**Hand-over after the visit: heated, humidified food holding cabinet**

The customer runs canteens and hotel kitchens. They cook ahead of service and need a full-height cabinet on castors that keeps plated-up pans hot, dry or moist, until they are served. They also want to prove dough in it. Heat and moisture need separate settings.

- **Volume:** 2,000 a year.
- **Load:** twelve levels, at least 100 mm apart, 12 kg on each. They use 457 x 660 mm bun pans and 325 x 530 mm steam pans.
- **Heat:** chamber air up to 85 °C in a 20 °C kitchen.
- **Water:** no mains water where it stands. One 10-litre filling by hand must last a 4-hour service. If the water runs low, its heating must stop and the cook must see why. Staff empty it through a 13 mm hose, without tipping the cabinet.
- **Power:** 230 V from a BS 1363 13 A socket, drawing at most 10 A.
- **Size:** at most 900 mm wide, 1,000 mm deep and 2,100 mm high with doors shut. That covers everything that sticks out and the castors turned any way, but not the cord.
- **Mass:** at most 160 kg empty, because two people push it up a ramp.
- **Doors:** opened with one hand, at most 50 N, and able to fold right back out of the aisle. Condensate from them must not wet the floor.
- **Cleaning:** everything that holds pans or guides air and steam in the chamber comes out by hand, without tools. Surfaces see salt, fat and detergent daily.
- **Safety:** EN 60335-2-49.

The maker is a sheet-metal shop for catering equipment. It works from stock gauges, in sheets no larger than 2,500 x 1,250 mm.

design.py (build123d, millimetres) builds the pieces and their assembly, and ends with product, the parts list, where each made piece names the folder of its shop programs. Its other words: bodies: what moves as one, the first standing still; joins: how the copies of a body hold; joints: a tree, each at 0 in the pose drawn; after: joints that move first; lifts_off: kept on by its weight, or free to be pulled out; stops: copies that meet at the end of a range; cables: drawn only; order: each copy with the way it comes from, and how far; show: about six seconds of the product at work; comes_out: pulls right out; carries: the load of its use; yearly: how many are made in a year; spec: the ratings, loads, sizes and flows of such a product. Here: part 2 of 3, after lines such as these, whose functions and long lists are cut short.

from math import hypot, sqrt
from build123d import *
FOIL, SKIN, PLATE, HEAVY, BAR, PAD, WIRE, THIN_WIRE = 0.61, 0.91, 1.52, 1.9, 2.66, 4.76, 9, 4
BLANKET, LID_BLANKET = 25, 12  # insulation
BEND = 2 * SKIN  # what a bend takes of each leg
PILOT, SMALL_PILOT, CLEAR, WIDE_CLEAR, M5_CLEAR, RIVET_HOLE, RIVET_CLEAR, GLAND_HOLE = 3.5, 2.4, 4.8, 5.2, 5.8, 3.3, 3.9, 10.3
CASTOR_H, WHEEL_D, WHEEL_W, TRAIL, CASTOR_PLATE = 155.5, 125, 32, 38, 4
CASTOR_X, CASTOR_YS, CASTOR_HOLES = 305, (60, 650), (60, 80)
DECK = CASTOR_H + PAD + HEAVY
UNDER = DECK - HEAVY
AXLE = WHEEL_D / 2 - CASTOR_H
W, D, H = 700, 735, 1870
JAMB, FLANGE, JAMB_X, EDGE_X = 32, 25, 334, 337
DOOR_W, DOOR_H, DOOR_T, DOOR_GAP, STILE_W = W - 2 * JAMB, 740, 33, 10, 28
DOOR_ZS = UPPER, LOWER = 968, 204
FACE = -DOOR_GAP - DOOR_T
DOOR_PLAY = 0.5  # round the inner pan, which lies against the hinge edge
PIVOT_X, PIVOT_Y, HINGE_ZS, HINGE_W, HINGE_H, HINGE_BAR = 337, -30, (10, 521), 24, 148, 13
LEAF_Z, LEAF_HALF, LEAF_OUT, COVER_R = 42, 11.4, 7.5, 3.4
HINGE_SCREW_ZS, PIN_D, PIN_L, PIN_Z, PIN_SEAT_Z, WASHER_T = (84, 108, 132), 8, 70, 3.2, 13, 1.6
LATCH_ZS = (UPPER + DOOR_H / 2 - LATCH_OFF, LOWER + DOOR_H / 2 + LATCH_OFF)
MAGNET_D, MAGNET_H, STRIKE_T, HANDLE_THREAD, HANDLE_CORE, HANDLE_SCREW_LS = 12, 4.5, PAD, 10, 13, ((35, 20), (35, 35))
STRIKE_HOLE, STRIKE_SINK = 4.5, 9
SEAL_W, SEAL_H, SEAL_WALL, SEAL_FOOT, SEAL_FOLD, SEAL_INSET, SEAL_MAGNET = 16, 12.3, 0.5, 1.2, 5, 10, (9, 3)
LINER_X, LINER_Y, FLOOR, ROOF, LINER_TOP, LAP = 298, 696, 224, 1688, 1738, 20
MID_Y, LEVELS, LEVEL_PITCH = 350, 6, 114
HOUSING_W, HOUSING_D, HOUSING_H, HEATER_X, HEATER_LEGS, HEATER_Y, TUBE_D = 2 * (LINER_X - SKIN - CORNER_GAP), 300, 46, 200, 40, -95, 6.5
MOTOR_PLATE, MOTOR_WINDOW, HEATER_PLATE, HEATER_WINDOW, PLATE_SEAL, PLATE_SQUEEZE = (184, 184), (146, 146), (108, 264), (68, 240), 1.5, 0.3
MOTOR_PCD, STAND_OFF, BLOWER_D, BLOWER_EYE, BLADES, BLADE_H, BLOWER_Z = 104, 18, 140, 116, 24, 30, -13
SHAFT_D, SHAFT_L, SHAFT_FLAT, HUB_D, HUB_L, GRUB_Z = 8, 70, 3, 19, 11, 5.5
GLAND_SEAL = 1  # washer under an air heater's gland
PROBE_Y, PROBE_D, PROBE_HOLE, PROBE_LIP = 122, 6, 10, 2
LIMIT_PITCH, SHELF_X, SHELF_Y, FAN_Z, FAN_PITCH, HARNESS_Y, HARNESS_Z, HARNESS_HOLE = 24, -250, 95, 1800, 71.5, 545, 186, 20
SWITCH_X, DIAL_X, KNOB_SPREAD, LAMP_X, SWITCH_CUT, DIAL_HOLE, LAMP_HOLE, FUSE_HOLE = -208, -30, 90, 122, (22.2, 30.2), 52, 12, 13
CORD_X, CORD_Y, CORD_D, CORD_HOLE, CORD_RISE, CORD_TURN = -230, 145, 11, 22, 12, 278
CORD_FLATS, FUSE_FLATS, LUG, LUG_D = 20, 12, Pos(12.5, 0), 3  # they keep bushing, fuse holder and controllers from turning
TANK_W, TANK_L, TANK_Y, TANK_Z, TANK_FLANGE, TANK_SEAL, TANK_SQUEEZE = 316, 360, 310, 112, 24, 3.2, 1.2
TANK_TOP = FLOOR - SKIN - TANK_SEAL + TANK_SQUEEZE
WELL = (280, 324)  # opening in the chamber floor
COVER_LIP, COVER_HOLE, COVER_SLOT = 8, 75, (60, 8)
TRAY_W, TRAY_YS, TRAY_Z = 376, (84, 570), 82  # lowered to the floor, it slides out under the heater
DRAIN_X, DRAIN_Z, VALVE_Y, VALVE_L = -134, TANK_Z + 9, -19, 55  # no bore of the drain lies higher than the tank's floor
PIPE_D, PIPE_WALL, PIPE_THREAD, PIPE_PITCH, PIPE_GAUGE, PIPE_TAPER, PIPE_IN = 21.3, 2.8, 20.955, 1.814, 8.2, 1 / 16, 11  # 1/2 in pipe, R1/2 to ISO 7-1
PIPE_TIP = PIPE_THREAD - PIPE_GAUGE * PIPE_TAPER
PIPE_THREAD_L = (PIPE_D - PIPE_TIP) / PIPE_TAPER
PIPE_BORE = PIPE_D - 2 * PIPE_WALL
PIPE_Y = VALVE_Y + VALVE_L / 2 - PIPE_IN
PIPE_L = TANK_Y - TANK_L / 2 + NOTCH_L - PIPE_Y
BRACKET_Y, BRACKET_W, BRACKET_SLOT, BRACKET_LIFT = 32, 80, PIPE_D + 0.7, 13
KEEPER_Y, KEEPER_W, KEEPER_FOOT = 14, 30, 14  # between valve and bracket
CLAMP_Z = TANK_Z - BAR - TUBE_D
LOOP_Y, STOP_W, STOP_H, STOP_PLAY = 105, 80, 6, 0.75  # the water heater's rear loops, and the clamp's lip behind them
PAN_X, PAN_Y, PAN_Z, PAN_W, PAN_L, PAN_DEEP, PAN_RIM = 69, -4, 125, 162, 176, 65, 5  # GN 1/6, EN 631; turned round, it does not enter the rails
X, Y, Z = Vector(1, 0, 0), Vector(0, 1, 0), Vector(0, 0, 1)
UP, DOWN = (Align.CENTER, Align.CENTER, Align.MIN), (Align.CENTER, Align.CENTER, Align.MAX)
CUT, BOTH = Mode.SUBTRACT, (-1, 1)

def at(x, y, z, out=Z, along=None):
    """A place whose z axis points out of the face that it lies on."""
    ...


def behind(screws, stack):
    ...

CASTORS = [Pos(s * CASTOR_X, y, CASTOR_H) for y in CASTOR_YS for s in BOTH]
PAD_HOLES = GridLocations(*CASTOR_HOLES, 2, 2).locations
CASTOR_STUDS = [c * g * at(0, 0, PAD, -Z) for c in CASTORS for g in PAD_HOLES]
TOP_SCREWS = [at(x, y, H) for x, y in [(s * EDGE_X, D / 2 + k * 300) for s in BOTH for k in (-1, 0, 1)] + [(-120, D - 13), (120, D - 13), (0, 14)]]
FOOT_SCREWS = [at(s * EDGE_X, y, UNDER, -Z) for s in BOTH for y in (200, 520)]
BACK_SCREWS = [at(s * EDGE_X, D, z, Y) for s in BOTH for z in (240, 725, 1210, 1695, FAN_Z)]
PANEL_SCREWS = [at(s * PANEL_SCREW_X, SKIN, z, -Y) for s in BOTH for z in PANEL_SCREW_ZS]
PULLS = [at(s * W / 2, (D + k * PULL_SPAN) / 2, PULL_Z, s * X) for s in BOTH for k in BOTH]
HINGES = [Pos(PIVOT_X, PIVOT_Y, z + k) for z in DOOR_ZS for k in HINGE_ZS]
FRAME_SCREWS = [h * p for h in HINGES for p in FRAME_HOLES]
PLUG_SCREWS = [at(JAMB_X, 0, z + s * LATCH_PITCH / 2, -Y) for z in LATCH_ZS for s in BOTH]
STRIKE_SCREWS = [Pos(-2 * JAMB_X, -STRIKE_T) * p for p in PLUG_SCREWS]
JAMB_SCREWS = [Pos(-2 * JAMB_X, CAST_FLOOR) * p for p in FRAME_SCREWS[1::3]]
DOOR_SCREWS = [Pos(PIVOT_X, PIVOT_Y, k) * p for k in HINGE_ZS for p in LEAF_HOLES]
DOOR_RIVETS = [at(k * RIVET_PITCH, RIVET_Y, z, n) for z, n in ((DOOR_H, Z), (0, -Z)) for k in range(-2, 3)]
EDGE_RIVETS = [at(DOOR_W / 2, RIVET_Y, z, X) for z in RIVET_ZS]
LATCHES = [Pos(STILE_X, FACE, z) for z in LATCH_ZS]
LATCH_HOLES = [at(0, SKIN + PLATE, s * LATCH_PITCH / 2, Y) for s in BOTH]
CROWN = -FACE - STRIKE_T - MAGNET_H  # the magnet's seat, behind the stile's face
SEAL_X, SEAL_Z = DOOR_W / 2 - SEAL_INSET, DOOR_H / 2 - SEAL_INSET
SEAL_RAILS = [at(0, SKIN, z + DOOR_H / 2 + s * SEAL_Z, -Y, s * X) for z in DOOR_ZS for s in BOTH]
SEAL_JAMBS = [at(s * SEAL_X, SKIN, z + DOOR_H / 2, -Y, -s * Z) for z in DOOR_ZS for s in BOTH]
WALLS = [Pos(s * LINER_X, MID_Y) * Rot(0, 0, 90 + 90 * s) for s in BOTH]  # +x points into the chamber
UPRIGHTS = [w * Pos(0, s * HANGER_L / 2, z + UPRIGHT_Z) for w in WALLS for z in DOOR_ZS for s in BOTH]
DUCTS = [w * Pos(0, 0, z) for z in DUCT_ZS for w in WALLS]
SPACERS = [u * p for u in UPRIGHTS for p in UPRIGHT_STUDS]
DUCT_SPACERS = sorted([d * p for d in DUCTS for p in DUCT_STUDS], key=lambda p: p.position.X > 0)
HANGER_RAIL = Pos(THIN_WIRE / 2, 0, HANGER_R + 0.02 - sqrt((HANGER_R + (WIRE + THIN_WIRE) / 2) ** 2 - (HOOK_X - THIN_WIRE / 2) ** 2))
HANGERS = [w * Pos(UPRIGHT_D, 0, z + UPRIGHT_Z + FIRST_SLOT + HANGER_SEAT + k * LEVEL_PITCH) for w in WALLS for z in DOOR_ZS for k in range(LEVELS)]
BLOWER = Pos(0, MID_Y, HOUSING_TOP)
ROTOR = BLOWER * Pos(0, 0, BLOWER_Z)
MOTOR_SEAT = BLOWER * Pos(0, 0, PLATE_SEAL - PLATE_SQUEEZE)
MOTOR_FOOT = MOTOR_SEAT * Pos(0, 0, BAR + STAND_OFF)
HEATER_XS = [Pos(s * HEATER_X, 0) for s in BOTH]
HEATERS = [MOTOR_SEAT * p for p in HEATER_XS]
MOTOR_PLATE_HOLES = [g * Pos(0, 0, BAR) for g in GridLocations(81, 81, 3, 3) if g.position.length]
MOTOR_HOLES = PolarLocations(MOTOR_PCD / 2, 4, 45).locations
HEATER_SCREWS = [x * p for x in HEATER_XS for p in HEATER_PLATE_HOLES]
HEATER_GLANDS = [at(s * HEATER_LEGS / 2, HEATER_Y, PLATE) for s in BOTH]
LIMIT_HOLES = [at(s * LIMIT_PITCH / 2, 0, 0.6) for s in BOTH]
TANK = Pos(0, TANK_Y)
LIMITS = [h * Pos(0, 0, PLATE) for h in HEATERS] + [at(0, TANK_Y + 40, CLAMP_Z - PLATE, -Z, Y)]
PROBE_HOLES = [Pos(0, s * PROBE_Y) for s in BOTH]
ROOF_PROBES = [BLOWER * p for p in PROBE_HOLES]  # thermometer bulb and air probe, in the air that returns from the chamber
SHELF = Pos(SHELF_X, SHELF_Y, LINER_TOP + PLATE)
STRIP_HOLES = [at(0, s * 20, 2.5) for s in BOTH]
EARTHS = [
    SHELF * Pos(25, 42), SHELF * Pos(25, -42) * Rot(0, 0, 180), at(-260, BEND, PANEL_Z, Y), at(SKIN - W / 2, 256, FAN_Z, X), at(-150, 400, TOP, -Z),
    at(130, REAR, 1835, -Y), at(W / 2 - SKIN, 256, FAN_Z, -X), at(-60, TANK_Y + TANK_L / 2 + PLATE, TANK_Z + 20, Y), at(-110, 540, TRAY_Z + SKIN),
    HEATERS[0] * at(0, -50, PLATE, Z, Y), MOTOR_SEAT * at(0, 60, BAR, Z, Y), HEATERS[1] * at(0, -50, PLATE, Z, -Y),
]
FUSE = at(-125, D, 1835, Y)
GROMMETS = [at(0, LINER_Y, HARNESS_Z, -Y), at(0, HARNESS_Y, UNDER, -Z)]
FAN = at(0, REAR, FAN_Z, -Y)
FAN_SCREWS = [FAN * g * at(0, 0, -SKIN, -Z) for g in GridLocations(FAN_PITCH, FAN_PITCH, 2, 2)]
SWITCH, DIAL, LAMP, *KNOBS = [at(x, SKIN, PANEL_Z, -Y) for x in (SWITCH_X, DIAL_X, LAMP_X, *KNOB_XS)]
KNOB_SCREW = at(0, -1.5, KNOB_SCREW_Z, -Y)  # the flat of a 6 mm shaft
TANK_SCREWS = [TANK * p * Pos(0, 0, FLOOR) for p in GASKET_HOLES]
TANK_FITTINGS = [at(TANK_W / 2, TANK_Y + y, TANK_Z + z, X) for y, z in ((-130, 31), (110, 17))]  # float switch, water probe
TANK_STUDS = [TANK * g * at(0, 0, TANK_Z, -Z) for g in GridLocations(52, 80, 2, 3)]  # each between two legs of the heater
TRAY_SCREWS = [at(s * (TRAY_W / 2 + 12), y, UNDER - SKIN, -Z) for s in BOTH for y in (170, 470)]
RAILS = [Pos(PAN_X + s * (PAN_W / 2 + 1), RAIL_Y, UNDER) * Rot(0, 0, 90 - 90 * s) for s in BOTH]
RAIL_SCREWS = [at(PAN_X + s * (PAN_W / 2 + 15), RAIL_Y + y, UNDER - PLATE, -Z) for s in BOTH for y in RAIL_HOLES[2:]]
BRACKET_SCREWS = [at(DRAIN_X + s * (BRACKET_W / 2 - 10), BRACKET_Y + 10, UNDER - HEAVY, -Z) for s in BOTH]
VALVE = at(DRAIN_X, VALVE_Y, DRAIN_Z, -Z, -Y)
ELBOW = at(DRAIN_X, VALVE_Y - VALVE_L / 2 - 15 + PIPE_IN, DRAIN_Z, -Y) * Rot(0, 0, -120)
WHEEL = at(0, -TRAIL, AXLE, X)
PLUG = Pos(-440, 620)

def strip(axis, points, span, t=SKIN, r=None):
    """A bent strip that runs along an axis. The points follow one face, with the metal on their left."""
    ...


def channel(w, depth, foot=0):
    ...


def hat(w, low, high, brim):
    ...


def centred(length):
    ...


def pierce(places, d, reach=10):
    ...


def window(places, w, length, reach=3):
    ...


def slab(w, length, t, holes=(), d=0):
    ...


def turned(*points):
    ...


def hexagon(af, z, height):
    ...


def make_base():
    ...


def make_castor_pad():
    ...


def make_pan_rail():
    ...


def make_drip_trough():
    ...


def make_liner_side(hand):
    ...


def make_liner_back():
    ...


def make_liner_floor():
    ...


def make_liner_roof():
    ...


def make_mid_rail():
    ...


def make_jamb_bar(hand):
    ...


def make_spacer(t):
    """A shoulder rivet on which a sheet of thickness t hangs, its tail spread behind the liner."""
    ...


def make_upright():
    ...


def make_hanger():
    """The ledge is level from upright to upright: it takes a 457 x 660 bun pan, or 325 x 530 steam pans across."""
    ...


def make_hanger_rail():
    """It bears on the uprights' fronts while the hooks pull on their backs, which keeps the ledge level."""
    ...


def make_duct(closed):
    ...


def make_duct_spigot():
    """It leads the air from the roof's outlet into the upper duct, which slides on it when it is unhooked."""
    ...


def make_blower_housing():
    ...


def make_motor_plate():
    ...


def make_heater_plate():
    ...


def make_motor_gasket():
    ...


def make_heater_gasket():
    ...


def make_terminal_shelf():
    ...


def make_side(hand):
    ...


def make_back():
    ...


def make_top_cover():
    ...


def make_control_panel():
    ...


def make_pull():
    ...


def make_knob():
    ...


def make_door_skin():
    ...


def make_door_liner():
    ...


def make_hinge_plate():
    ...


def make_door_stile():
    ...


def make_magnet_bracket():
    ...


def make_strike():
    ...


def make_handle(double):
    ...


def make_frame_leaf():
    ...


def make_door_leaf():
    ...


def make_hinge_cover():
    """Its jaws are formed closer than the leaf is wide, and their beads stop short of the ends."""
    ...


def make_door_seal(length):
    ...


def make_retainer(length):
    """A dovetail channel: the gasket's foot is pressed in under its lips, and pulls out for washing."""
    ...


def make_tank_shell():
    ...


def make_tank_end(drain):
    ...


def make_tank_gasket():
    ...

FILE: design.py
def make_tank_cover():
    length = WELL[1] - 2
    with BuildPart() as cover:
        Box(WELL[0] + 36, length - 2 * BEND, SKIN, align=UP)
        add(strip(X, channel(length, -COVER_LIP, SKIN)[::-1], centred(WELL[0] - 2)))
        pierce([Pos(0, -90)], COVER_HOLE)
        window(GridLocations(190, 2 * COVER_SLOT[1], 2, 18).locations, *COVER_SLOT)  # the air from the ducts' feet takes the vapour off
    return cover.part


def make_drain_tube():
    """Its taper thread wedges in the valve. Its plain end passes through the tank's front and fills the notch in the floor."""
    return turned((PIPE_BORE / 2, 0), (PIPE_TIP / 2 - 1, 0), (PIPE_TIP / 2 + PIPE_TAPER / 2, 1), (PIPE_D / 2, PIPE_THREAD_L), (PIPE_D / 2, PIPE_L), (PIPE_BORE / 2, PIPE_L))


def make_drain_bracket():
    """It hooks under the tube from the side once the tank is up, and keeps the force on the valve's lever off the tube's weld."""
    seat = at(DRAIN_X, BRACKET_Y, DRAIN_Z, -Y)
    with BuildPart() as bracket:
        add(Pos(DRAIN_X, 0) * strip(X, [(BRACKET_Y + 20, UNDER), (BRACKET_Y, UNDER), (BRACKET_Y, DRAIN_Z - BRACKET_SLOT)], centred(BRACKET_W), HEAVY))
        pierce([seat, seat * Pos(0, BRACKET_LIFT)], BRACKET_SLOT, 4)
        window([seat * Pos(0, BRACKET_LIFT / 2)], BRACKET_SLOT, BRACKET_LIFT)
        window([seat * Pos(BRACKET_W / 2, BRACKET_LIFT)], BRACKET_W, BRACKET_SLOT)
        pierce(BRACKET_SCREWS, WIDE_CLEAR, 4)
    return bracket.part


def make_drain_keeper():
    """It stops the tube from rising when a hose is pushed on."""
    return strip(X, [(KEEPER_Y + KEEPER_FOOT, UNDER), (KEEPER_Y, UNDER), (KEEPER_Y, DRAIN_Z + BRACKET_SLOT / 2)], centred(KEEPER_W), HEAVY)


def make_spreader_plate():
    """It is bedded in heat-transfer paste."""
    return slab(110, 220, BAR, [Pos(p.position.X, p.position.Y - TANK_Y) for p in TANK_STUDS], 7)


def make_heater_clamp():
    """Its lip and the studs shut the heater in, so that it cannot creep out as it heats and cools."""
    stop = LOOP_Y + TUBE_D / 2 + STOP_PLAY
    with BuildPart() as clamp:
        add(TANK * strip(Y, channel(110, -12, CLAMP_Z)[::-1], centred(200), PLATE))
        add(TANK * strip(X, [(stop, CLAMP_Z + STOP_H), (stop, CLAMP_Z), (0, CLAMP_Z)], centred(STOP_W), PLATE))
        pierce(TANK_STUDS, M5_CLEAR, 20)
        pierce([LIMITS[2] * p for p in LIMIT_HOLES], SMALL_PILOT)
    return clamp.part


def make_clamp_bar():
    """It takes a nut's force straight onto an inner and an outer leg of the heater."""
    return slab(36, 18, PAD, [Pos()], M5_CLEAR)


def make_outer_pan():
    front, rear = TRAY_YS
    with BuildPart() as pan:
        add(strip(Y, hat(TRAY_W, TRAY_Z, UNDER - SKIN, 22), (front + BEND, rear - BEND)))
        add(strip(X, [(front, UNDER), (front, TRAY_Z), (rear, TRAY_Z), (rear, UNDER)], centred(TRAY_W - 2 * BEND)))
        pierce(TRAY_SCREWS + [Pos(s * TANK_W / 2, y, TRAY_Z) for s in BOTH for y in (front + 15, rear - 15)], CLEAR)  # screw holes and weep holes
        pierce([at(DRAIN_X, front, DRAIN_Z, Y)], 24, 3)
        window([at(DRAIN_X, front, UNDER, Y)], 24, 2 * (UNDER - DRAIN_Z))
    return pan.part


# Bought parts

def make_screw(d, length, head, height, tapping=False):
    tip, lead = (0.1 * d, 0.8 * d) if tapping else (0.38 * d, 0.12 * d)
    with BuildPart() as screw:
        add(turned((0, -length), (tip, -length), (d / 2, lead - length), (d / 2, 0), (head / 2, 0), (head / 2, height / 2), (0.3 * head, height), (0, height)))
        with PolarLocations(0, 2, 0, 180):
            window([Pos(0, 0, height)], head / 2, 0.2 * d, height / 2)
    return screw.part


def make_sunk_screw():
    with BuildPart() as screw:
        add(turned((0, -12), (2, -12), (2, 2 - STRIKE_SINK / 2), (STRIKE_SINK / 2, 0), (0, 0)))
        with BuildSketch():
            RegularPolygon(1.25, 6, major_radius=False)
        extrude(amount=-1.6, mode=CUT)
    return screw.part


def make_set_screw(d, length):
    with BuildPart() as screw:
        add(turned((0, -length), (0.38 * d, -length), (d / 2, 0.12 * d - length), (d / 2, 0), (0, 0)))
        with BuildSketch():
            RegularPolygon(d / 4, 6, major_radius=False)
        extrude(amount=-0.39 * length, mode=CUT)
    return screw.part


def make_nut(d, af, height, insert=0, flange=0):
    with BuildPart() as nut:
        hexagon(af, 0, height)
        if insert:
            Cylinder(0.45 * af, height + insert, align=UP)
        if flange:
            Cylinder(flange / 2, 1, align=UP)
        pierce([Pos()], d)
    return nut.part


def make_ring(bore, d, height):
    return turned((bore / 2, 0), (d / 2, 0), (d / 2, height), (bore / 2, height))


def make_grooved_pin():
    r, half = PIN_D / 2, PIN_L / 2
    return turned((0, 0), (r - 0.8, 0), (r + 0.03, 0.8), (r + 0.03, half), (r, half), (r, PIN_L - 0.8), (r - 0.8, PIN_L), (0, PIN_L))


def make_rivet(grip):
    return turned((0, -5), (1.7, -5), (2.3, -grip - 1.2), (2.3, -grip), (1.6, -grip), (1.6, 0), (3.35, 0), (3.35, 0.45), (1.5, 1.2), (0, 1.2))


def make_weld_stud(d, length, flange):
    return turned((0, 0), (flange / 2, 0), (flange / 2, 1), (d / 2, 1), (d / 2, length), (0, length))


def make_pot_magnet():
    return turned((0, -8), (2, -8), (2, 0), (MAGNET_D / 2, 0), (MAGNET_D / 2, MAGNET_H), (0, MAGNET_H))

def make_castor_plate():
    with BuildPart() as plate:
        with BuildSketch():
            RectangleRounded(CASTOR_HOLES[0] + 24, CASTOR_HOLES[1] + 20, 8)
        extrude(amount=-CASTOR_PLATE)
        pierce(PAD_HOLES, 9)
        add(turned((0, -3), (29, -3), (29, -8), (6, -8), (6, -17.2), (9, -17.2), (9, -20), (0, -20)))  # race and king pin
    return plate.part


def make_castor_fork():
    with BuildPart() as fork:
        with BuildSketch(Plane.YZ):
            Polygon((-32, -14), (-TRAIL - 12, AXLE), (-TRAIL + 10, AXLE - 7), (30, -24), (30, -14), align=None)
            with Locations((-TRAIL, AXLE)):
                Circle(12.5)
        extrude(amount=22, both=True)
        with Locations((0, 0, -17)):
            Box(38, 150, 150, align=DOWN, mode=CUT)
        add(turned((0, -14), (22, -14), (29, -12), (29, -8.1), (0, -8.1)))
        pierce([Pos()], 12.2, 20)
        with Locations(at(0, -TRAIL, AXLE, X)):  # axle bolt, its head and nut
            Cylinder(5, 66)
            add(Pos(0, 0, 22) * make_nut(9, 16, 7))
            add(Pos(0, 0, -32.4) * make_nut(9, 16, 7))
    return fork.part


def make_castor_wheel():
    r, half = WHEEL_D / 2, WHEEL_W / 2
    with BuildPart() as wheel:
        with BuildSketch(Plane.XZ):
            with Locations((r - 8, 0)):
                RectangleRounded(16, WHEEL_W, 5)
            with Locations((r / 2, 0)):
                Rectangle(r - 14, WHEEL_W - 10)
            with Locations((8.6, 0)):
                Rectangle(7, 2 * half + 5.6)
        revolve(axis=Axis.Z)
    return wheel.part


def make_brake_pedal():
    with BuildPart() as pedal:
        with Locations((0, 0, -25.2)):
            Box(76, 20, 3, align=UP)
            with Locations((-30, 8.5, 0), (30, 8.5, 0)):
                Box(16, 3, 14, align=DOWN)
        pierce([Pos()], 10.2, 40)
    return pedal.part


def make_drip_pan():
    with BuildPart() as pan:
        for wall, mode in ((0, Mode.ADD), (0.7, CUT)):
            with BuildSketch(Plane.XY.offset(wall - PAN_DEEP)):
                RectangleRounded(PAN_W - 38 - 2 * wall, PAN_L - 38 - 2 * wall, 16 - wall)
            extrude(amount=PAN_DEEP - wall, taper=-5, mode=mode)
            if not wall:
                fillet(pan.edges().group_by(Axis.Z)[0], 2)
                with BuildSketch():
                    RectangleRounded(PAN_W, PAN_L, 12)
                extrude(amount=-PAN_RIM)
                with BuildSketch(Plane.XY.offset(-0.7)):
                    RectangleRounded(PAN_W - 1.4, PAN_L - 1.4, 11.3)
                    RectangleRounded(PAN_W - 26, PAN_L - 26, 22, mode=CUT)
                extrude(amount=-PAN_RIM, mode=CUT)
    return pan.part


def make_valve_body():
    with BuildPart() as body:
        for s in BOTH:
            add(at(s * (VALVE_L / 2 - 14), 0, 0, s * X) * make_nut(15, 26, 14))
        Cylinder(13, 28, rotation=(0, 90, 0))
        Cylinder(7.5, 29, align=UP)
        pierce([at(0, 0, 0, X)], 15, VALVE_L)
        pierce([at(s * VALVE_L / 2, 0, 0, X) for s in BOTH], PIPE_THREAD, 13)
        Sphere(10.65, mode=CUT)
        Cylinder(4.1, 40, align=UP, mode=CUT)
    return body.part


def make_valve_lever():
    with BuildPart() as lever:
        Sphere(10.5)
        Cylinder(4, 36, align=UP)
        pierce([at(0, 0, 0, X)], 15, 20)
        add(strip(Y, [(-8, 29.3), (11, 29.3), (24, 44), (95, 44)], centred(18), 2.7))
        hexagon(12, 32, 4.5)
    return lever.part


def make_elbow():
    with BuildPart() as elbow:
        Cylinder(PIPE_THREAD / 2, 15, align=DOWN)
        Box(22, 22, 24, align=UP)
        with Locations(at(0, 0, 13, X)):
            add(turned((0, 0), (6.5, 0), (6.5, 17), (7.2, 17), (6.5, 24), (7.2, 24), (6.3, 31), (0, 31)))
            Cylinder(5.1, 31, align=UP, mode=CUT)
        pierce([Pos()], 15, 19)
    return elbow.part


def make_air_heater():
    half, run = HEATER_LEGS / 2, -HOUSING_H / 2 - 2
    leg = [(HEATER_Y, 22), (HEATER_Y, run), (112, run)]
    with BuildPart() as heater:
        with BuildLine() as path:
            FilletPolyline([(-half, y, z) for y, z in leg] + [(half, y, z) for y, z in leg[::-1]], radius=16)
        with BuildSketch(Plane((-half, HEATER_Y, 22))):
            Circle(TUBE_D / 2)
        sweep(path=path.wire())
        with Locations(*[(s * half, HEATER_Y) for s in BOTH]):
            Cylinder(5, 12, align=UP)
            add(Pos(0, 0, -5) * make_nut(6, 16, 5))
            Box(6.3, 0.8, 34, align=UP)
        with Locations(*[at(s * half, HEATER_Y + 21 + 5 * k, run, Y) for s in BOTH for k in range(34)]):
            Cylinder(12.5, 0.4)
    return heater.part


def make_water_heater():
    with BuildPart() as heater:
        with BuildLine() as path:
            FilletPolyline((-39, -125), (-39, LOOP_Y), (-13, LOOP_Y), (-13, -95), (13, -95), (13, LOOP_Y), (39, LOOP_Y), (39, -125), radius=12)
        with BuildSketch(Plane((-39, -125, 0), z_dir=Y)):
            RectangleRounded(TUBE_D, TUBE_D, 1)
        sweep(path=path.wire())
        with Locations((-39, -129), (39, -129)):
            Box(6.3, 12, 0.8)
    return heater.part


def make_high_limit():
    with BuildPart() as limit:
        with BuildSketch():
            SlotOverall(LIMIT_PITCH + 8, 12)
        extrude(amount=0.6)
        Cylinder(8, 11, align=UP)
        with Locations((0, 0, 10)):
            Box(6.3, 34, 0.8)
        pierce(LIMIT_HOLES, 3.4)
    return limit.part


def make_probe(length, d=6):
    """A bulkhead sensor: its hexagon bears on z = 0 and its M10 x 1 thread points to +z."""
    with BuildPart() as probe:
        hexagon(16, -5, 5)
        Cylinder(5, 12, align=UP)
        Cylinder(d / 2, length, align=DOWN)
    return probe.part


def make_air_probe():
    return turned((0, -40), (PROBE_D / 2, -40), (PROBE_D / 2, 0), (5, 0), (5, 8), (0, 8))


def make_probe_grommet():
    bore, neck, lip = PROBE_D / 2 - 0.2, PROBE_HOLE / 2, PROBE_HOLE / 2 + PROBE_LIP
    return turned((bore, -HEAVY - PROBE_LIP), (neck, -HEAVY - PROBE_LIP), (neck + 1, -HEAVY), (neck, -HEAVY), (neck, 0), (lip, 0), (lip, PROBE_LIP), (bore, PROBE_LIP))


def make_blower_wheel():
    with BuildPart() as wheel:
        Cylinder(BLOWER_D / 2, 1, align=DOWN)
        Cylinder(HUB_D / 2, HUB_L, align=UP)
        add(Pos(0, 0, -BLADE_H) * make_ring(BLOWER_EYE, BLOWER_D, 0.8))
        with BuildSketch(Plane.XY.offset(-1)) as blade:
            with BuildLine():
                RadiusArc((BLOWER_EYE / 2 + 1, 0), (BLOWER_D / 2 - 1, 4), -8)
            trace(line_width=0.5)
        with BuildSketch(Plane.XY.offset(-1)):
            with PolarLocations(0, BLADES):
                add(blade.sketch_local)
        extrude(amount=1.8 - BLADE_H)
        pierce([Pos()], SHAFT_D, 20)
        with Locations(at(0, 0, GRUB_Z, Y)):
            Cylinder(2.5, HUB_D, align=UP, mode=CUT)
    return wheel.part


def make_shaft_seal():
    """It turns with the shaft, and its lip runs on the motor plate."""
    r = SHAFT_D / 2 - 0.15
    return turned((r, 1.4), (r + 2.2, -0.2), (r + 2.4, 0.1), (r + 0.9, 1.5), (r + 2, 1.5), (r + 2, 3.6), (r, 3.6))


def make_motor():
    with BuildPart() as motor:
        with PolarLocations(0, 2, 45, 180):
            Box(MOTOR_PCD + 16, 16, 3, align=UP)
        Cylinder(42, 84, align=UP)
        fillet(motor.edges().group_by(Axis.Z)[-1], 6)
        with Locations((0, -52, 58)):
            Box(34, 26, 36)
        pierce(MOTOR_HOLES, CLEAR, 5)
        pierce([Pos()], SHAFT_D + 0.1, 30)
    return motor.part


def make_motor_shaft():
    with BuildPart() as shaft:
        Cylinder(SHAFT_D / 2 - 0.015, SHAFT_L, align=DOWN)
        window([Pos(0, SHAFT_FLAT + 2, -SHAFT_L)], SHAFT_D, 4, 16)
    return shaft.part


def make_fan_frame():
    with BuildPart() as frame:
        Box(80, 80, 38, align=UP)
        pierce([Pos()], 76, 40)
        Cylinder(22, 4, align=UP)
        Box(78, 5, 4, align=UP)
        Cylinder(2, 20, align=UP)
        pierce(GridLocations(FAN_PITCH, FAN_PITCH, 2, 2).locations, 4, 40)
    return frame.part


def make_fan_rotor():
    with BuildPart() as rotor:
        with Locations((0, 0, 21)):
            Cylinder(22, 33)
            with PolarLocations(28, 5):
                Box(14, 28, 1.5, rotation=(50, 0, 0))
        pierce([Pos()], 4.1, 20.2)
    return rotor.part


def make_terminal_strip():
    with BuildPart() as block:
        Box(6, 57, 2.5, align=UP)
        with GridLocations(1, 10, 1, 6):
            Box(19, 9, 7.4, align=UP)
            with Locations((-5.6, 0), (5.6, 0)):
                Cylinder(3.4, 15.5, align=UP)
        pierce(STRIP_HOLES, 3.2)
        pierce([p * Pos(0, 0, 10) for p in STRIP_HOLES], 5.8)
    return block.part


def make_ring_terminal():
    with BuildPart() as ring:
        Cylinder(5, 0.8, align=UP)
        with Locations((0, -10, 0)):
            Box(4, 14, 0.8, align=UP)
        with Locations(at(0, -15, 2.5, Y)):
            Cylinder(2.5, 10)
        pierce([Pos()], 5.3)
    return ring.part


def snap_bush(hole, length, t=SKIN, flats=0):
    """The barrel of a part that snaps into a round or double-D hole in sheet."""
    r = hole / 2 - 0.1
    with BuildPart() as barrel:
        add(turned((0, 0), (0, -length), (r - 0.5, -length), (r, -6), (r + 0.6, -t - 0.1), (r, -t - 0.1), (r, 0)))
        if flats:
            Box(flats - 0.2, 2 * hole, 2 * length, mode=Mode.INTERSECT)
    return barrel.part


def make_strain_relief():
    with BuildPart() as relief:
        add(snap_bush(CORD_HOLE, 9, flats=CORD_FLATS))
        Cylinder(14, 4, align=UP)
        add(at(0, -11, CORD_RISE, Y) * turned((0, 0), (5, 0), (9, 5), (9, 47), (0, 47)))
        with Locations((0, 32, CORD_RISE)):  # the clamp and its screw bosses
            Box(28, 12, 7)
            with Locations((-11, 0), (11, 0)):
                Cylinder(2.8, 16)
        with Locations(at(0, 0, CORD_RISE, Y)):
            Cylinder(CORD_D / 2, 50, align=UP, mode=CUT)
        pierce([Pos()], CORD_D + 2, CORD_RISE + 6)
    return relief.part


def make_plug():
    """BS 1363. It is polarised, so fuse, contacts and cut-outs always lie in the live core."""
    with BuildPart() as plug:
        with BuildSketch():
            with Locations((0, -20)):
                RectangleRounded(50, 48, 10)
        extrude(amount=24)
        with Locations((-11.1, -30, 24), (11.1, -30, 24)):
            Box(6.35, 4, 17.7, align=UP)
        with Locations((0, -7.8, 24)):
            Box(4, 8, 22.7, align=UP)
    return plug.part


def make_switch():
    w, h = SWITCH_CUT
    with BuildPart() as switch:
        Box(25, 34, 2.2, align=UP)
        Box(w - 0.3, h - 0.3, 17, align=DOWN)
        with BuildSketch(Plane.YZ):
            Polygon((h / 2 - 0.2, -SKIN - 0.1), (h / 2 - 0.2, -11), (h / 2 + 0.5, -SKIN - 0.1), align=None)
            mirror(about=Plane.YZ)
        extrude(amount=5, both=True)
        window([Pos()], w - 2, h - 2.4, 6)
        pierce([at(0, 0, 1.1, X)], 1.3, w / 2 - 0.4)
        with Locations(*[(x, y, -17) for x in (-5.5, 5.5) for y in (-10, 0)]):
            Box(6.3, 0.8, 9, align=DOWN)
    return switch.part


def make_rocker():
    with BuildPart() as rocker:
        with BuildSketch(Plane.YZ):
            Polygon((-13, -2), (13, -2), (13, 3), (0, 1.2), (-13, 3), align=None)
        extrude(amount=SWITCH_CUT[0] / 2 - 1.15, both=True)
        Cylinder(0.6, SWITCH_CUT[0] - 0.9, rotation=(0, 90, 0))
    return rocker.part


def make_lamp():
    with BuildPart() as lamp:
        add(snap_bush(LAMP_HOLE, 30))
        add(turned((0, 0), (8, 0), (8, 1.5), (5.5, 2), (4, 4), (0, 4.5)))
    return lamp.part


def make_fuse_holder():
    with BuildPart() as holder:
        add(snap_bush(FUSE_HOLE, 42, flats=FUSE_FLATS))
        add(turned((0, 0), (8.5, 0), (8.5, 3), (6, 3), (6, 11), (0, 11)))
        with Locations((0, -3, -42), (0, 3, -42)):
            Box(6.3, 0.8, 9, align=DOWN)
    return holder.part


def make_thermometer():
    with BuildPart() as dial:
        add(snap_bush(DIAL_HOLE, 26))
        add(turned((0, 0), (31, 0), (31, 2), (29, 4.5), (24.5, 4.5), (24, 1.5), (0, 1.5)))
        with PolarLocations(21, 13, -45, 292.5):
            window([Pos(0, 0, 1.5)], 4, 0.6, 0.3)
        with Locations(Pos(-5, -5, 1.5) * Rot(0, 0, 45)):
            Box(24, 1.2, 0.8, align=UP)
    return dial.part


def make_controller():
    with BuildPart() as controller:
        Box(66, 60, 34, align=DOWN)
        Cylinder(5, 7, align=UP)
        with Locations(LUG):
            Cylinder(LUG_D / 2, SKIN, align=UP)
        pierce([Pos()], 6.1)
        with GridLocations(9, 1, 7, 1):
            with Locations((0, 20, -34)):
                Box(0.8, 6.3, 9, align=DOWN)
    return controller.part


def make_spindle():
    with BuildPart() as spindle:
        with Locations((0, 0, -9.9)):
            Cylinder(3, 32, align=UP)
        window([Pos(0, -3.5, 22)], 6, 4, 14)
    return spindle.part


def make_grommet(t):
    with BuildPart() as grommet:
        add(snap_bush(HARNESS_HOLE, 9, t))
        Cylinder(HARNESS_HOLE / 2 + 2, 1.6, align=UP)
        pierce([Pos()], HARNESS_HOLE - 3.4)
    return grommet.part


# Insulation blankets
SIDE_BLANKET = (LINER_Y + LAP - 8, LINER_TOP - DECK - 8)
BACK_BLANKET = (2 * LINER_X - 8, LINER_TOP - FLOOR + 10)
ROOF_BLANKET = (2 * LINER_X - 8, MID_Y - HOUSING_D / 2 - 8)
DOOR_BLANKET = (DOOR_W - 20, DOOR_H - 20)


def make_side_insulation():
    return slab(*SIDE_BLANKET, BLANKET)


def make_back_insulation():
    return slab(*BACK_BLANKET, BLANKET)


def make_door_insulation():
    return slab(*DOOR_BLANKET, BLANKET)


def make_roof_insulation():
    return slab(*ROOF_BLANKET, BLANKET)


def make_lid_insulation():
    """It lies on the heater plates, open round motor, terminals, cut-outs and probes."""
    with BuildPart() as blanket:
        Box(ROOF_BLANKET[0], HOUSING_D, LID_BLANKET, align=UP)
        window([Pos()], *(size + 4 for size in MOTOR_PLATE), 20)
        window([x * Pos(0, HEATER_Y + 13) for x in HEATER_XS], HEATER_PLATE[0], 96, 20)
        window(HEATER_XS, 40, 48, 20)
        pierce(PROBE_HOLES, 20, 20)
        pierce(HEATER_SCREWS, 10, 20)
    return blanket.part


if __name__ == "__main__":
    doors = [Pos(0, 0, z) for z in DOOR_ZS]
    tapping, limit = make_screw(4.2, 9.5, 8, 3.5, True), make_high_limit()
    m4 = {length: make_screw(4, length, 8, 3.1) for length in (6, 8, 10, 20, 30, 35)}
    gland_nut, flange_nut, lock_nut = make_nut(10, 16, 5), make_nut(5, 8, 5, flange=11.8), make_nut(4, 7, 3.2, insert=1.8)
    magnet_seat = at(0, CROWN, 0, Y)
    seal_seat, gasket_seat = Pos(0, 0, FOIL), Pos(0, 0, PLATE_SQUEEZE / 2 - PLATE_SEAL)
    seal_magnet = seal_seat * Pos(0, 0, SEAL_H - SEAL_WALL - 0.1 - SEAL_MAGNET[1])

    def copies(piece, places, offset=Pos()):
        return [place * offset * piece for place in places]

    def each(outer, inner):
        return [a * b for a in outer for b in inner]

    assembly = Compound(children=[
        Pos() * make_base(),  # Base-1
        *copies(make_castor_pad(), CASTORS),  # Castor pad
        *copies(make_castor_plate(), CASTORS),  # Castor plate
        *copies(make_castor_fork(), CASTORS),  # Castor fork
        *copies(make_castor_wheel(), CASTORS, WHEEL),  # Castor wheel
        *copies(make_brake_pedal(), CASTORS[:2], WHEEL),  # Brake pedal
        *copies(make_weld_stud(8, 20, 13), CASTOR_STUDS),  # Castor stud
        *copies(make_nut(8, 13, 6.8, insert=2.4), CASTOR_STUDS, Pos(0, 0, PAD + CASTOR_PLATE)),  # Castor nut
        Pos() * make_liner_side(-1),  # Left liner-1
        Pos() * make_liner_side(1),  # Right liner-1
        Pos() * make_liner_back(),  # Liner back-1
        Pos() * make_liner_floor(),  # Liner floor-1
        Pos() * make_liner_roof(),  # Liner roof-1
        Pos() * make_mid_rail(),  # Mid rail-1
        Pos() * make_jamb_bar(-1),  # Left jamb bar-1
        Pos() * make_jamb_bar(1),  # Right jamb bar-1
        *copies(make_spacer(PLATE), SPACERS),  # Spacer
        *copies(make_spacer(FOIL), DUCT_SPACERS),  # Duct spacer
        *copies(make_upright(), UPRIGHTS),  # Upright
        *copies(make_hanger(), HANGERS),  # Hanger
        *copies(make_hanger_rail(), HANGERS, HANGER_RAIL),  # Hanger rail
        *copies(make_duct(False), DUCTS[:2]),  # Upper duct
        *copies(make_duct(True), DUCTS[2:]),  # Lower duct
        *copies(make_duct_spigot(), WALLS, Pos(0, 0, ROOF)),  # Duct spigot
        *copies(make_side_insulation(), [at(s * (LINER_X + SKIN), 8 + SIDE_BLANKET[0] / 2, LINER_TOP - SIDE_BLANKET[1] / 2, s * X) for s in BOTH]),  # Side insulation
        at(0, LINER_Y + SKIN, LINER_TOP - BACK_BLANKET[1] / 2, Y) * make_back_insulation(),  # Back insulation-1
        *copies(make_roof_insulation(), [Pos(0, MID_Y + s * ((HOUSING_D + ROOF_BLANKET[1]) / 2 + 2), ROOF + SKIN) for s in BOTH]),  # Roof insulation
        MOTOR_SEAT * Pos(0, 0, PLATE) * make_lid_insulation(),  # Lid insulation-1
        GROMMETS[0] * make_grommet(SKIN),  # Liner grommet-1
        GROMMETS[1] * make_grommet(HEAVY),  # Base grommet-1
        BLOWER * make_blower_housing(),  # Blower housing-1
        MOTOR_SEAT * gasket_seat * make_motor_gasket(),  # Motor gasket-1
        MOTOR_SEAT * make_motor_plate(),  # Motor plate-1
        MOTOR_FOOT * make_motor(),  # Motor-1
        MOTOR_FOOT * Pos(0, 0, 29.9) * make_motor_shaft(),  # Motor shaft-1
        MOTOR_SEAT * Pos(0, 0, BAR) * make_shaft_seal(),  # Shaft seal-1
        ROTOR * make_blower_wheel(),  # Blower wheel-1
        ROTOR * at(0, SHAFT_FLAT + 6, GRUB_Z, Y) * make_set_screw(5, 6),  # Set screw-1
        *copies(make_ring(4.3, 10, STAND_OFF), each([MOTOR_SEAT], MOTOR_HOLES), Pos(0, 0, BAR)),  # Motor sleeve
        *copies(m4[30], each([MOTOR_FOOT], MOTOR_HOLES), Pos(0, 0, 3)),  # Motor screw
        *copies(lock_nut, behind(each([MOTOR_SEAT], MOTOR_HOLES), 0)),  # Motor nut
        *copies(m4[10], each([MOTOR_SEAT], MOTOR_PLATE_HOLES + HEATER_SCREWS)),  # Plate screw
        *copies(make_heater_gasket(), HEATERS, gasket_seat),  # Heater gasket
        *copies(make_heater_plate(), HEATERS),  # Heater plate
        *copies(make_ring(10.2, 16, GLAND_SEAL), each(HEATERS, HEATER_GLANDS), Pos(0, 0, -PLATE - GLAND_SEAL)),  # Gland washer
        *copies(make_air_heater(), HEATERS, Pos(0, 0, -GLAND_SEAL)),  # Air heater
        *copies(gland_nut, each(HEATERS, HEATER_GLANDS)),  # Heater nut
        *copies(limit, LIMITS[:2]),  # Air limit
        LIMITS[2] * limit,  # Water limit-1
        *copies(make_screw(2.9, 6.5, 5.5, 2.4, True), each(LIMITS, LIMIT_HOLES)),  # Limit screw
        *copies(make_probe_grommet(), ROOF_PROBES),  # Probe grommet

        ROOF_PROBES[0] * Pos(0, 0, PROBE_LIP) * make_air_probe(),  # Thermometer bulb-1
        ROOF_PROBES[1] * Pos(0, 0, PROBE_LIP) * make_air_probe(),  # Air probe-1

        *copies(gland_nut, TANK_FITTINGS),  # Probe nut
        SHELF * make_terminal_shelf(),  # Terminal shelf-1
        SHELF * make_terminal_strip(),  # Terminal strip-1
        *copies(make_screw(2.9, 9.5, 5.5, 2.4, True), each([SHELF], STRIP_HOLES)),  # Strip screw
        *copies(make_weld_stud(5, 10, 13), EARTHS),  # Earth stud
        *copies(make_ring_terminal(), EARTHS, Pos(0, 0, 1)),  # Earth terminal
        *copies(flange_nut, EARTHS, Pos(0, 0, 1.8)),  # Earth nut
        Pos() * make_side(-1),  # Left side-1
        Pos() * make_side(1),  # Right side-1
        *copies(make_pull(), PULLS),  # Pull
        Pos() * make_back(),  # Back-1
        Pos() * make_top_cover(),  # Top cover-1
        *copies(m4[8], TOP_SCREWS),  # Top screw
        *copies(m4[8], FOOT_SCREWS),  # Foot screw
        *copies(m4[8], BACK_SCREWS),  # Back screw
        FAN * make_fan_frame(),  # Cooling fan-1
        FAN * make_fan_rotor(),  # Fan rotor-1
        *copies(m4[10], FAN_SCREWS),  # Fan screw
        FUSE * make_fuse_holder(),  # Fuse holder-1
        Pos(CORD_X, CORD_Y, H) * make_strain_relief(),  # Strain relief-1
        PLUG * make_plug(),  # Plug-1
        Pos() * make_control_panel(),  # Control panel-1
        *copies(m4[6], PANEL_SCREWS),  # Panel screw
        SWITCH * make_switch(),  # Power switch-1
        SWITCH * Pos(0, 0, 1.1) * Rot(8, 0, 0) * make_rocker(),  # Rocker-1
        DIAL * make_thermometer(),  # Thermometer-1
        LAMP * make_lamp(),  # Low-water lamp-1
        *copies(make_controller(), KNOBS, Pos(0, 0, -SKIN)),  # Controller
        *copies(make_spindle(), KNOBS, Pos(0, 0, -SKIN)),  # Spindle
        *copies(gland_nut, KNOBS),  # Controller nut
        *copies(make_knob(), KNOBS, Pos(0, 0, 0.8)),  # Knob
        *copies(make_set_screw(3, 10), KNOBS, Pos(0, 0, 0.8) * KNOB_SCREW * Pos(0, 0, 10)),  # Knob screw
        Pos() * make_tank_shell(),  # Tank shell-1
        TANK * make_tank_end(True),  # Tank front-1
        TANK * Rot(0, 0, 180) * make_tank_end(False),  # Tank rear-1
        TANK * Pos(0, 0, TANK_TOP - PLATE / 2) * make_tank_gasket(),  # Tank gasket-1
        TANK * Pos(0, 0, FLOOR) * make_tank_cover(),  # Tank cover-1
        *copies(make_ring(4.3, 7, TANK_SEAL - TANK_SQUEEZE), TANK_SCREWS, Pos(0, 0, TANK_TOP - FLOOR)),  # Tank sleeve
        *copies(tapping, TANK_SCREWS),  # Tank screw
        TANK_FITTINGS[0] * Pos(0, 0, -PLATE - 1.6) * make_probe(75, 17),  # Float switch-1
        TANK_FITTINGS[1] * Pos(0, 0, -PLATE - 1.6) * make_probe(40),  # Water probe-1
        *copies(make_ring(10, 16, 2), TANK_FITTINGS, Pos(0, 0, -PLATE - 1.8)),  # Sealing washer
        *copies(make_weld_stud(5, 25, 6.5), TANK_STUDS),  # Tank stud
        TANK * Pos(0, 0, TANK_Z - BAR) * make_spreader_plate(),  # Spreader plate-1
        TANK * Pos(0, 0, CLAMP_Z + TUBE_D / 2) * make_water_heater(),  # Water heater-1
        Pos() * make_heater_clamp(),  # Heater clamp-1
        *copies(make_clamp_bar(), TANK_STUDS, Pos(0, 0, BAR + TUBE_D + PLATE)),  # Clamp bar
        *copies(flange_nut, TANK_STUDS, Pos(0, 0, BAR + TUBE_D + PLATE + PAD)),  # Clamp nut
        at(DRAIN_X, PIPE_Y, DRAIN_Z, Y) * make_drain_tube(),  # Drain tube-1
        Pos() * make_drain_bracket(),  # Drain bracket-1
        Pos(DRAIN_X, 0) * make_drain_keeper(),  # Drain keeper-1
        VALVE * make_valve_body(),  # Drain valve-1
        VALVE * make_valve_lever(),  # Valve lever-1
        ELBOW * make_elbow(),  # Elbow-1
        Pos() * make_outer_pan(),  # Outer pan-1
        *copies(make_pan_rail(), RAILS),  # Pan rail
        *copies(tapping, TRAY_SCREWS + RAIL_SCREWS + BRACKET_SCREWS),  # Under screw
        Pos(PAN_X, PAN_Y, PAN_Z) * make_drip_pan(),  # Drip pan-1
        Pos() * make_drip_trough(),  # Drip trough-1
        *copies(make_retainer(2 * SEAL_X), SEAL_RAILS),  # Short retainer
        *copies(make_retainer(2 * SEAL_Z), SEAL_JAMBS),  # Long retainer
        *copies(make_door_seal(2 * SEAL_X), SEAL_RAILS, seal_seat),  # Short gasket
        *copies(make_door_seal(2 * SEAL_Z), SEAL_JAMBS, seal_seat),  # Long gasket
        *copies(slab(2 * SEAL_X - 12, *SEAL_MAGNET), SEAL_RAILS, seal_magnet),  # Short magnet strip
        *copies(slab(2 * SEAL_Z - 12, *SEAL_MAGNET), SEAL_JAMBS, seal_magnet),  # Long magnet strip
        *copies(make_strike(), [at(-JAMB_X, -STRIKE_T, z, -Y) for z in LATCH_ZS]),  # Strike
        *copies(make_sunk_screw(), STRIKE_SCREWS),  # Strike screw
        *copies(m4[6], PLUG_SCREWS + JAMB_SCREWS),  # Jamb screw
        *copies(make_frame_leaf(), HINGES),  # Frame leaf
        *copies(make_grooved_pin(), HINGES, Pos(0, 0, PIN_Z)),  # Hinge pin
        *copies(make_ring(8.4, 16, WASHER_T), HINGES, Pos(0, 0, LEAF_Z - WASHER_T)),  # Hinge washer
        *copies(m4[10], FRAME_SCREWS),  # Frame screw
        *copies(make_door_skin(), doors),  # Door skin
        *copies(make_door_liner(), doors),  # Door liner
        *copies(make_door_insulation(), doors, at(0, FACE + SKIN, DOOR_H / 2, Y)),  # Door insulation
        *copies(make_rivet(BEND + DOOR_PLAY), each(doors, DOOR_RIVETS)),  # Door rivet
        *copies(make_rivet(BEND), each(doors, EDGE_RIVETS)),  # Edge rivet
        *copies(make_hinge_plate(), HINGES, at(DOOR_W / 2 - BEND - PIVOT_X, 0, HINGE_SCREW_ZS[1], -X)),  # Hinge plate
        *copies(make_door_leaf(), HINGES),  # Door leaf
        *copies(m4[10], each(doors, DOOR_SCREWS)),  # Leaf screw
        *copies(make_hinge_cover(), HINGES),  # Hinge cover
        *copies(make_door_stile(), [LATCHES[0], LATCHES[1] * Rot(0, 180, 0)]),  # Door stile
        LATCHES[0] * make_handle(False),  # Upper handle-1
        LATCHES[1] * make_handle(True),  # Lower handle-1
        *copies(make_magnet_bracket(), LATCHES),  # Magnet bracket
        *copies(make_pot_magnet(), LATCHES, magnet_seat),  # Latch magnet
        *copies(lock_nut, LATCHES, magnet_seat * at(0, 0, -PLATE, -Z)),  # Magnet nut
        *copies(m4[35], [LATCHES[0] * LATCH_HOLES[0], *each(LATCHES[1:], LATCH_HOLES)]),  # Handle screw
        LATCHES[0] * LATCH_HOLES[1] * m4[20],  # Short handle screw-1
    ])


def names(piece, *numbers):
    """names("Pin", 4) is Pin-1 to Pin-4; names("Pin", 3, 4) is Pin-3 and Pin-4."""
    first, last = (1, *numbers)[-2:]
    return [f"{piece}-{k}" for k in range(first, last + 1)]


def point(place, *offset):
    return [round(v, 2) for v in (place * Pos(*offset)).position]


def made(name, material="stainless steel 304", finish="stainless steel", **more):
    return {name: {"folder": name.lower().replace(" ", "_"), "material": material, "finish": finish, **more}}


def bought(what, *pieces, material="stainless steel 304", finish="stainless steel", **more):
    return {piece: {"bought": what, "material": material, "finish": finish, **more} for piece in pieces}


def thread(d, pitch, start, end, male=True):
    return {"male": male, "d": d, "pitch": pitch, "from": list(start), "to": list(end)}


def put(copies, way=None, travel=40, **more):
    return {"put": [copies] if isinstance(copies, str) else copies, **({"from": list(way), "travel": travel} if way else {}), **more}


def group(name, *steps):
    return {"group": name, "steps": list(steps)}


def hinge(name, place, limits=None, on="cabinet", **more):
    return {"name": name, "type": "hinge", "on": on, "moves": name, "at": point(place), "axis": list(Plane(place).z_dir), **({"range": limits} if limits else {}), **more}


def wire(colour, *points, d=2.6):
    p = [Vector(q) for q in points]
    ways = [(b - a).normalized() for a, b in zip(p[:1] + p, p[1:] + p[-1:])]
    return {"d": d, "finish": f"{colour} rubber", "through": [["cabinet", list(q), list(way)] for q, way in zip(p, ways)]}


# Harness, silicone-insulated: each terminal is its tab and a free point in front of it

def tab(place, x, y, z, way, reach=18):
    return [point(place, x, y, z), point(place, *(Vector(x, y, z) + way * reach))]


def pole(k, side):
    """Poles 0 to 2 of the strip are line, 3 to 5 neutral."""
    return tab(SHELF, 9.5 * side, 10 * k - 25, 4, side * X + Z * 0.6, 22)


def control(k, number):
    """Tabs of a controller: 2 supply, 3 neutral, 4 and 5 contact, 6 and 7 probe."""
    return tab(KNOBS[k], 9 * (number - 4), 20, -43, -Z)


def lead(colour, start, end, *between):
    return wire(colour, *start, *between, *end[::-1])


def chase(k):
    """Over the liner, down behind its back, through a grommet, under the floor, and through another into the outer pan."""
    x, gap = 3 * k - 9, D - 7
    u, v = 2.6 * (k % 3 - 1), 2.6 * (k // 3 - 1)
    return [(x + 90, 250, 1830), (x + 90, 640, 1800), (x + 90, gap - 4, 1775), (x + 90, gap, 1735), (x + 90, gap, 1680), (x, gap, 290), (x, gap, 220),
            *[(u, y, HARNESS_Z + v) for y in (gap - 12, LINER_Y, LINER_Y - 30, HARNESS_Y + 25)], *[(u, HARNESS_Y - v, UNDER + z) for z in (12, -12)], (x, 520, TANK_Z + 20)]


switch_in, switch_out = ([tab(SWITCH, 5.5 * s, y, -26, -Z) for s in BOTH] for y in (0, -10))
limit_tabs = [[tab(limit, 0, 17 * s, 10, s * Y + Z * (0.5 if limit is not LIMITS[2] else 0), 12) for s in BOTH] for limit in LIMITS]
heater_tabs = [[tab(heater, s * HEATER_LEGS / 2, HEATER_Y, 34 - GLAND_SEAL, Z) for s in BOTH] for heater in HEATERS]
water_tabs = [tab(TANK, 39 * s, -135, CLAMP_Z + TUBE_D / 2, -Y, 10) for s in BOTH]
float_tabs, probe_tabs = ([tab(fitting, 2 * s, 0, 9, Z, 8) for s in BOTH] for fitting in TANK_FITTINGS)
air_tabs = [tab(ROOF_PROBES[1], 2 * s, 0, 9, Z, 30) for s in BOTH]
motor_tabs = [tab(MOTOR_FOOT, 6 * s, -65, 58, -Y) for s in BOTH]
fan_tabs = [tab(FAN, -40, 4 * s, 20, -X) for s in BOTH]
lamp_tabs = [tab(LAMP, 2.5 * s, 0, -30, -Z) for s in BOTH]
fuse_tabs = [tab(FUSE, 0, 3 * s, -51, -Z) for s in BOTH]
earth_tabs = [tab(stud, 0, -20, 3.5, Z - Y, 10) for stud in EARTHS]
cores = [[(CORD_X + x, CORD_Y + y, H - 9), (CORD_X + x, CORD_Y + y, H - 30)] for x, y in ((-2.5, -1.5), (2.5, -1.5), (0, 3))]
# Service loops: with their leads on, the top cover stands up on its left edge, and the outer pan slides out until its stud is behind the base
line_loop, cover_loop = [(-300, 530, H - 40)], [(-300, 470, H - 65)]
neutral_loop = [(CORD_X + 85, CORD_Y + 35, H - 30), (CORD_X + 105, CORD_Y - 20, H - 35)]
earth_loop = [(CORD_X - 35, CORD_Y + 105, H - 35), (CORD_X - 75, CORD_Y + 50, H - 60)]  # if the cord slips, its earth core is the last to come taut
pan_loop = [(-165, 510, TRAY_Z + 55), (-160, 555, TRAY_Z + 30), (-40, 545, TRAY_Z + 20)]
beside_tank = [(TANK_W / 2 + 10, 506, TANK_Z + 15), (TANK_W / 2 + 22, 480, TANK_Z + 7)]
under_tank = [(0, 506, TANK_Z - 7), (0, 480, TANK_Z - 18)]
cord_z, hang = H + CORD_RISE, -W / 2 - 20
CABLES = [
    wire("black", (CORD_X, CORD_Y, cord_z), (CORD_X, CORD_TURN - 16, cord_z), (CORD_X - 16, CORD_TURN, cord_z), (hang + 30, CORD_TURN, cord_z), (hang, CORD_TURN, H - 20),
         (hang, CORD_TURN, H - 150), (hang - 5, CORD_TURN + 30, 300), (-420, 400, 30), (-440, 500, 14), point(PLUG, 0, -44, 14), d=CORD_D),
    lead("black", cores[0], fuse_tabs[1], *line_loop), lead("black", fuse_tabs[0], switch_in[0], (-190, 200, 1820)),
    lead("white", cores[1], switch_in[1], *neutral_loop), lead("green", cores[2], earth_tabs[0], *earth_loop),
    *[lead("green", earth_tabs[k], earth_tabs[k + 1]) for k in (1, 2, 5)], lead("green", earth_tabs[3], earth_tabs[4], *cover_loop), lead("green", earth_tabs[11], earth_tabs[6], (190, 305, 1815)),
    lead("green", earth_tabs[7], earth_tabs[8], *pan_loop), lead("green", earth_tabs[1], earth_tabs[7], *chase(6)),
    lead("green", earth_tabs[1], earth_tabs[9], (-140, 200, 1785), (-140, 280, 1775)), lead("green", earth_tabs[9], earth_tabs[10], (-110, 360, 1770), (-30, 440, 1770)), lead("green", earth_tabs[10], earth_tabs[11], (110, 380, 1770)),
    lead("black", switch_out[0], pole(0, -1)), lead("white", switch_out[1], pole(5, -1), (-275, 90, 1790)),
    *[lead(colour, pole(k, -1), pole(k + 1, -1)) for colour, k in (("black", 0), ("black", 1), ("white", 3), ("white", 4))],
    lead("black", pole(1, 1), motor_tabs[0]), lead("white", pole(4, 1), motor_tabs[1]),
    lead("black", pole(2, 1), fan_tabs[0], (-110, 300, 1800)), lead("white", pole(3, 1), fan_tabs[1], (-116, 300, 1806)),
    lead("black", pole(0, 1), control(0, 2)), lead("black", pole(0, 1), control(0, 4)), lead("white", pole(3, 1), control(0, 3)),
    lead("black", control(0, 4), control(1, 4), (DIAL_X, 90, 1830)), lead("white", control(0, 3), control(1, 3), (DIAL_X, 96, 1836)),
    lead("red", control(0, 5), limit_tabs[0][1], (-150, 380, 1790)), lead("red", limit_tabs[0][1], limit_tabs[1][1], (0, 440, 1775)),
    *[lead("red", limit[0], heater[1]) for limit, heater in zip(limit_tabs, heater_tabs)],
    *[lead("white", heater[0], pole(5, 1)) for heater in heater_tabs],
    *[lead("blue", control(0, 6 + k), air_tabs[k], (-80, 260, 1800 + 4 * k), (-80, 440, 1800 + 4 * k)) for k in range(2)],
    lead("black", pole(2, 1), lamp_tabs[0], (60, 120, 1790)), lead("orange", lamp_tabs[1], control(1, 2), (90, 90, 1815)),
    lead("black", pole(2, 1), float_tabs[0], *chase(0), *beside_tank, (TANK_W / 2 + 22, 240, TANK_Z + 7)),
    lead("orange", control(1, 2), float_tabs[1], *chase(1), *beside_tank, (TANK_W / 2 + 22, 240, TANK_Z + 11)),
    *[lead("blue", control(1, 6 + k), probe_tabs[k], *chase(2 + k), *beside_tank) for k in range(2)],
    lead("red", control(1, 5), limit_tabs[2][0], *chase(4), *under_tank, (-44, 420, TRAY_Z + 5), (-44, 370, TRAY_Z + 5)),
    lead("red", limit_tabs[2][1], water_tabs[1], (44, 330, TRAY_Z + 5), (44, 200, TRAY_Z + 5)),
    lead("white", pole(4, 1), water_tabs[0], *chase(5), *under_tank, (-70, 440, TANK_Z - 17), (-70, 180, TANK_Z - 12)),
    wire("copper", *tab(DIAL, 0, 0, -26, -Z), *tab(ROOF_PROBES[0], 0, 0, 9, Z, 30)[::-1], d=1.5),  # the thermometer's capillary tube, which carries no current
]

# The cut edges of pieces too large for the tumbler are brushed round
STAINLESS = ["Base", "Castor pad", "Left liner", "Right liner", "Liner back", "Liner floor", "Liner roof", "Mid rail", "Left jamb bar", "Right jamb bar", "Upright", "Hanger", "Hanger rail",
             "Upper duct", "Lower duct", "Duct spigot", "Blower housing", "Motor plate", "Heater plate", "Terminal shelf", "Left side", "Right side", "Back",
             "Top cover", "Control panel", "Tank shell", "Tank front", "Tank rear", "Tank cover", "Heater clamp", "Clamp bar", "Drain bracket", "Drain keeper", "Outer pan",
             "Pan rail", "Drip trough", "Short retainer", "Long retainer", "Door skin", "Hinge plate", "Door stile", "Magnet bracket"]
ZINC, BLACK, BRASS = {"material": "zinc steel", "finish": "zinc steel"}, {"material": "PA6", "finish": "black plastic"}, {"material": "brass", "finish": "brass"}
CASTOR, VALVE_UNIT = "swivel castor 125 x 32 polyurethane, plate 100 x 84, 180 kg, side brake on the front pair", "ball valve G1/2, female, lever, DN 15"
MOTOR, COOLER = "blower motor 230 V 25 W, 2600 rpm, thermally protected, shaft 8 x 40 with flat", "mains axial fan 80 x 80 x 38, 230 V 13 W"
CONTROLLER, ROCKER = "solid-state temperature controller 230 V, thermostat contact 16 A, 6 mm D shaft, locating lug", "lit rocker switch, cut-out 30.2 x 22.2, 2-pole, 16 A, 230 V"
GLAND, LOCKED = [thread(10, 1, (0, 0, 0), (0, 0, 12))], " with locking patch"
PIECES = [
    *[made(name) for name in STAINLESS],
    made("Spacer", set=True), made("Duct spacer", set=True),
    made("Drain tube", threads=[thread(PIPE_THREAD, PIPE_PITCH, (0, 0, 0), (0, 0, PIPE_THREAD_L))]),  # the pipe threads are sealed with PTFE tape
    made("Hinge cover", "stainless spring steel 301", flexible=True), made("Door liner", "stainless steel 430"), made("Strike", "stainless steel 430"),
    made("Spreader plate", "aluminium 5052-H32", "aluminium"),
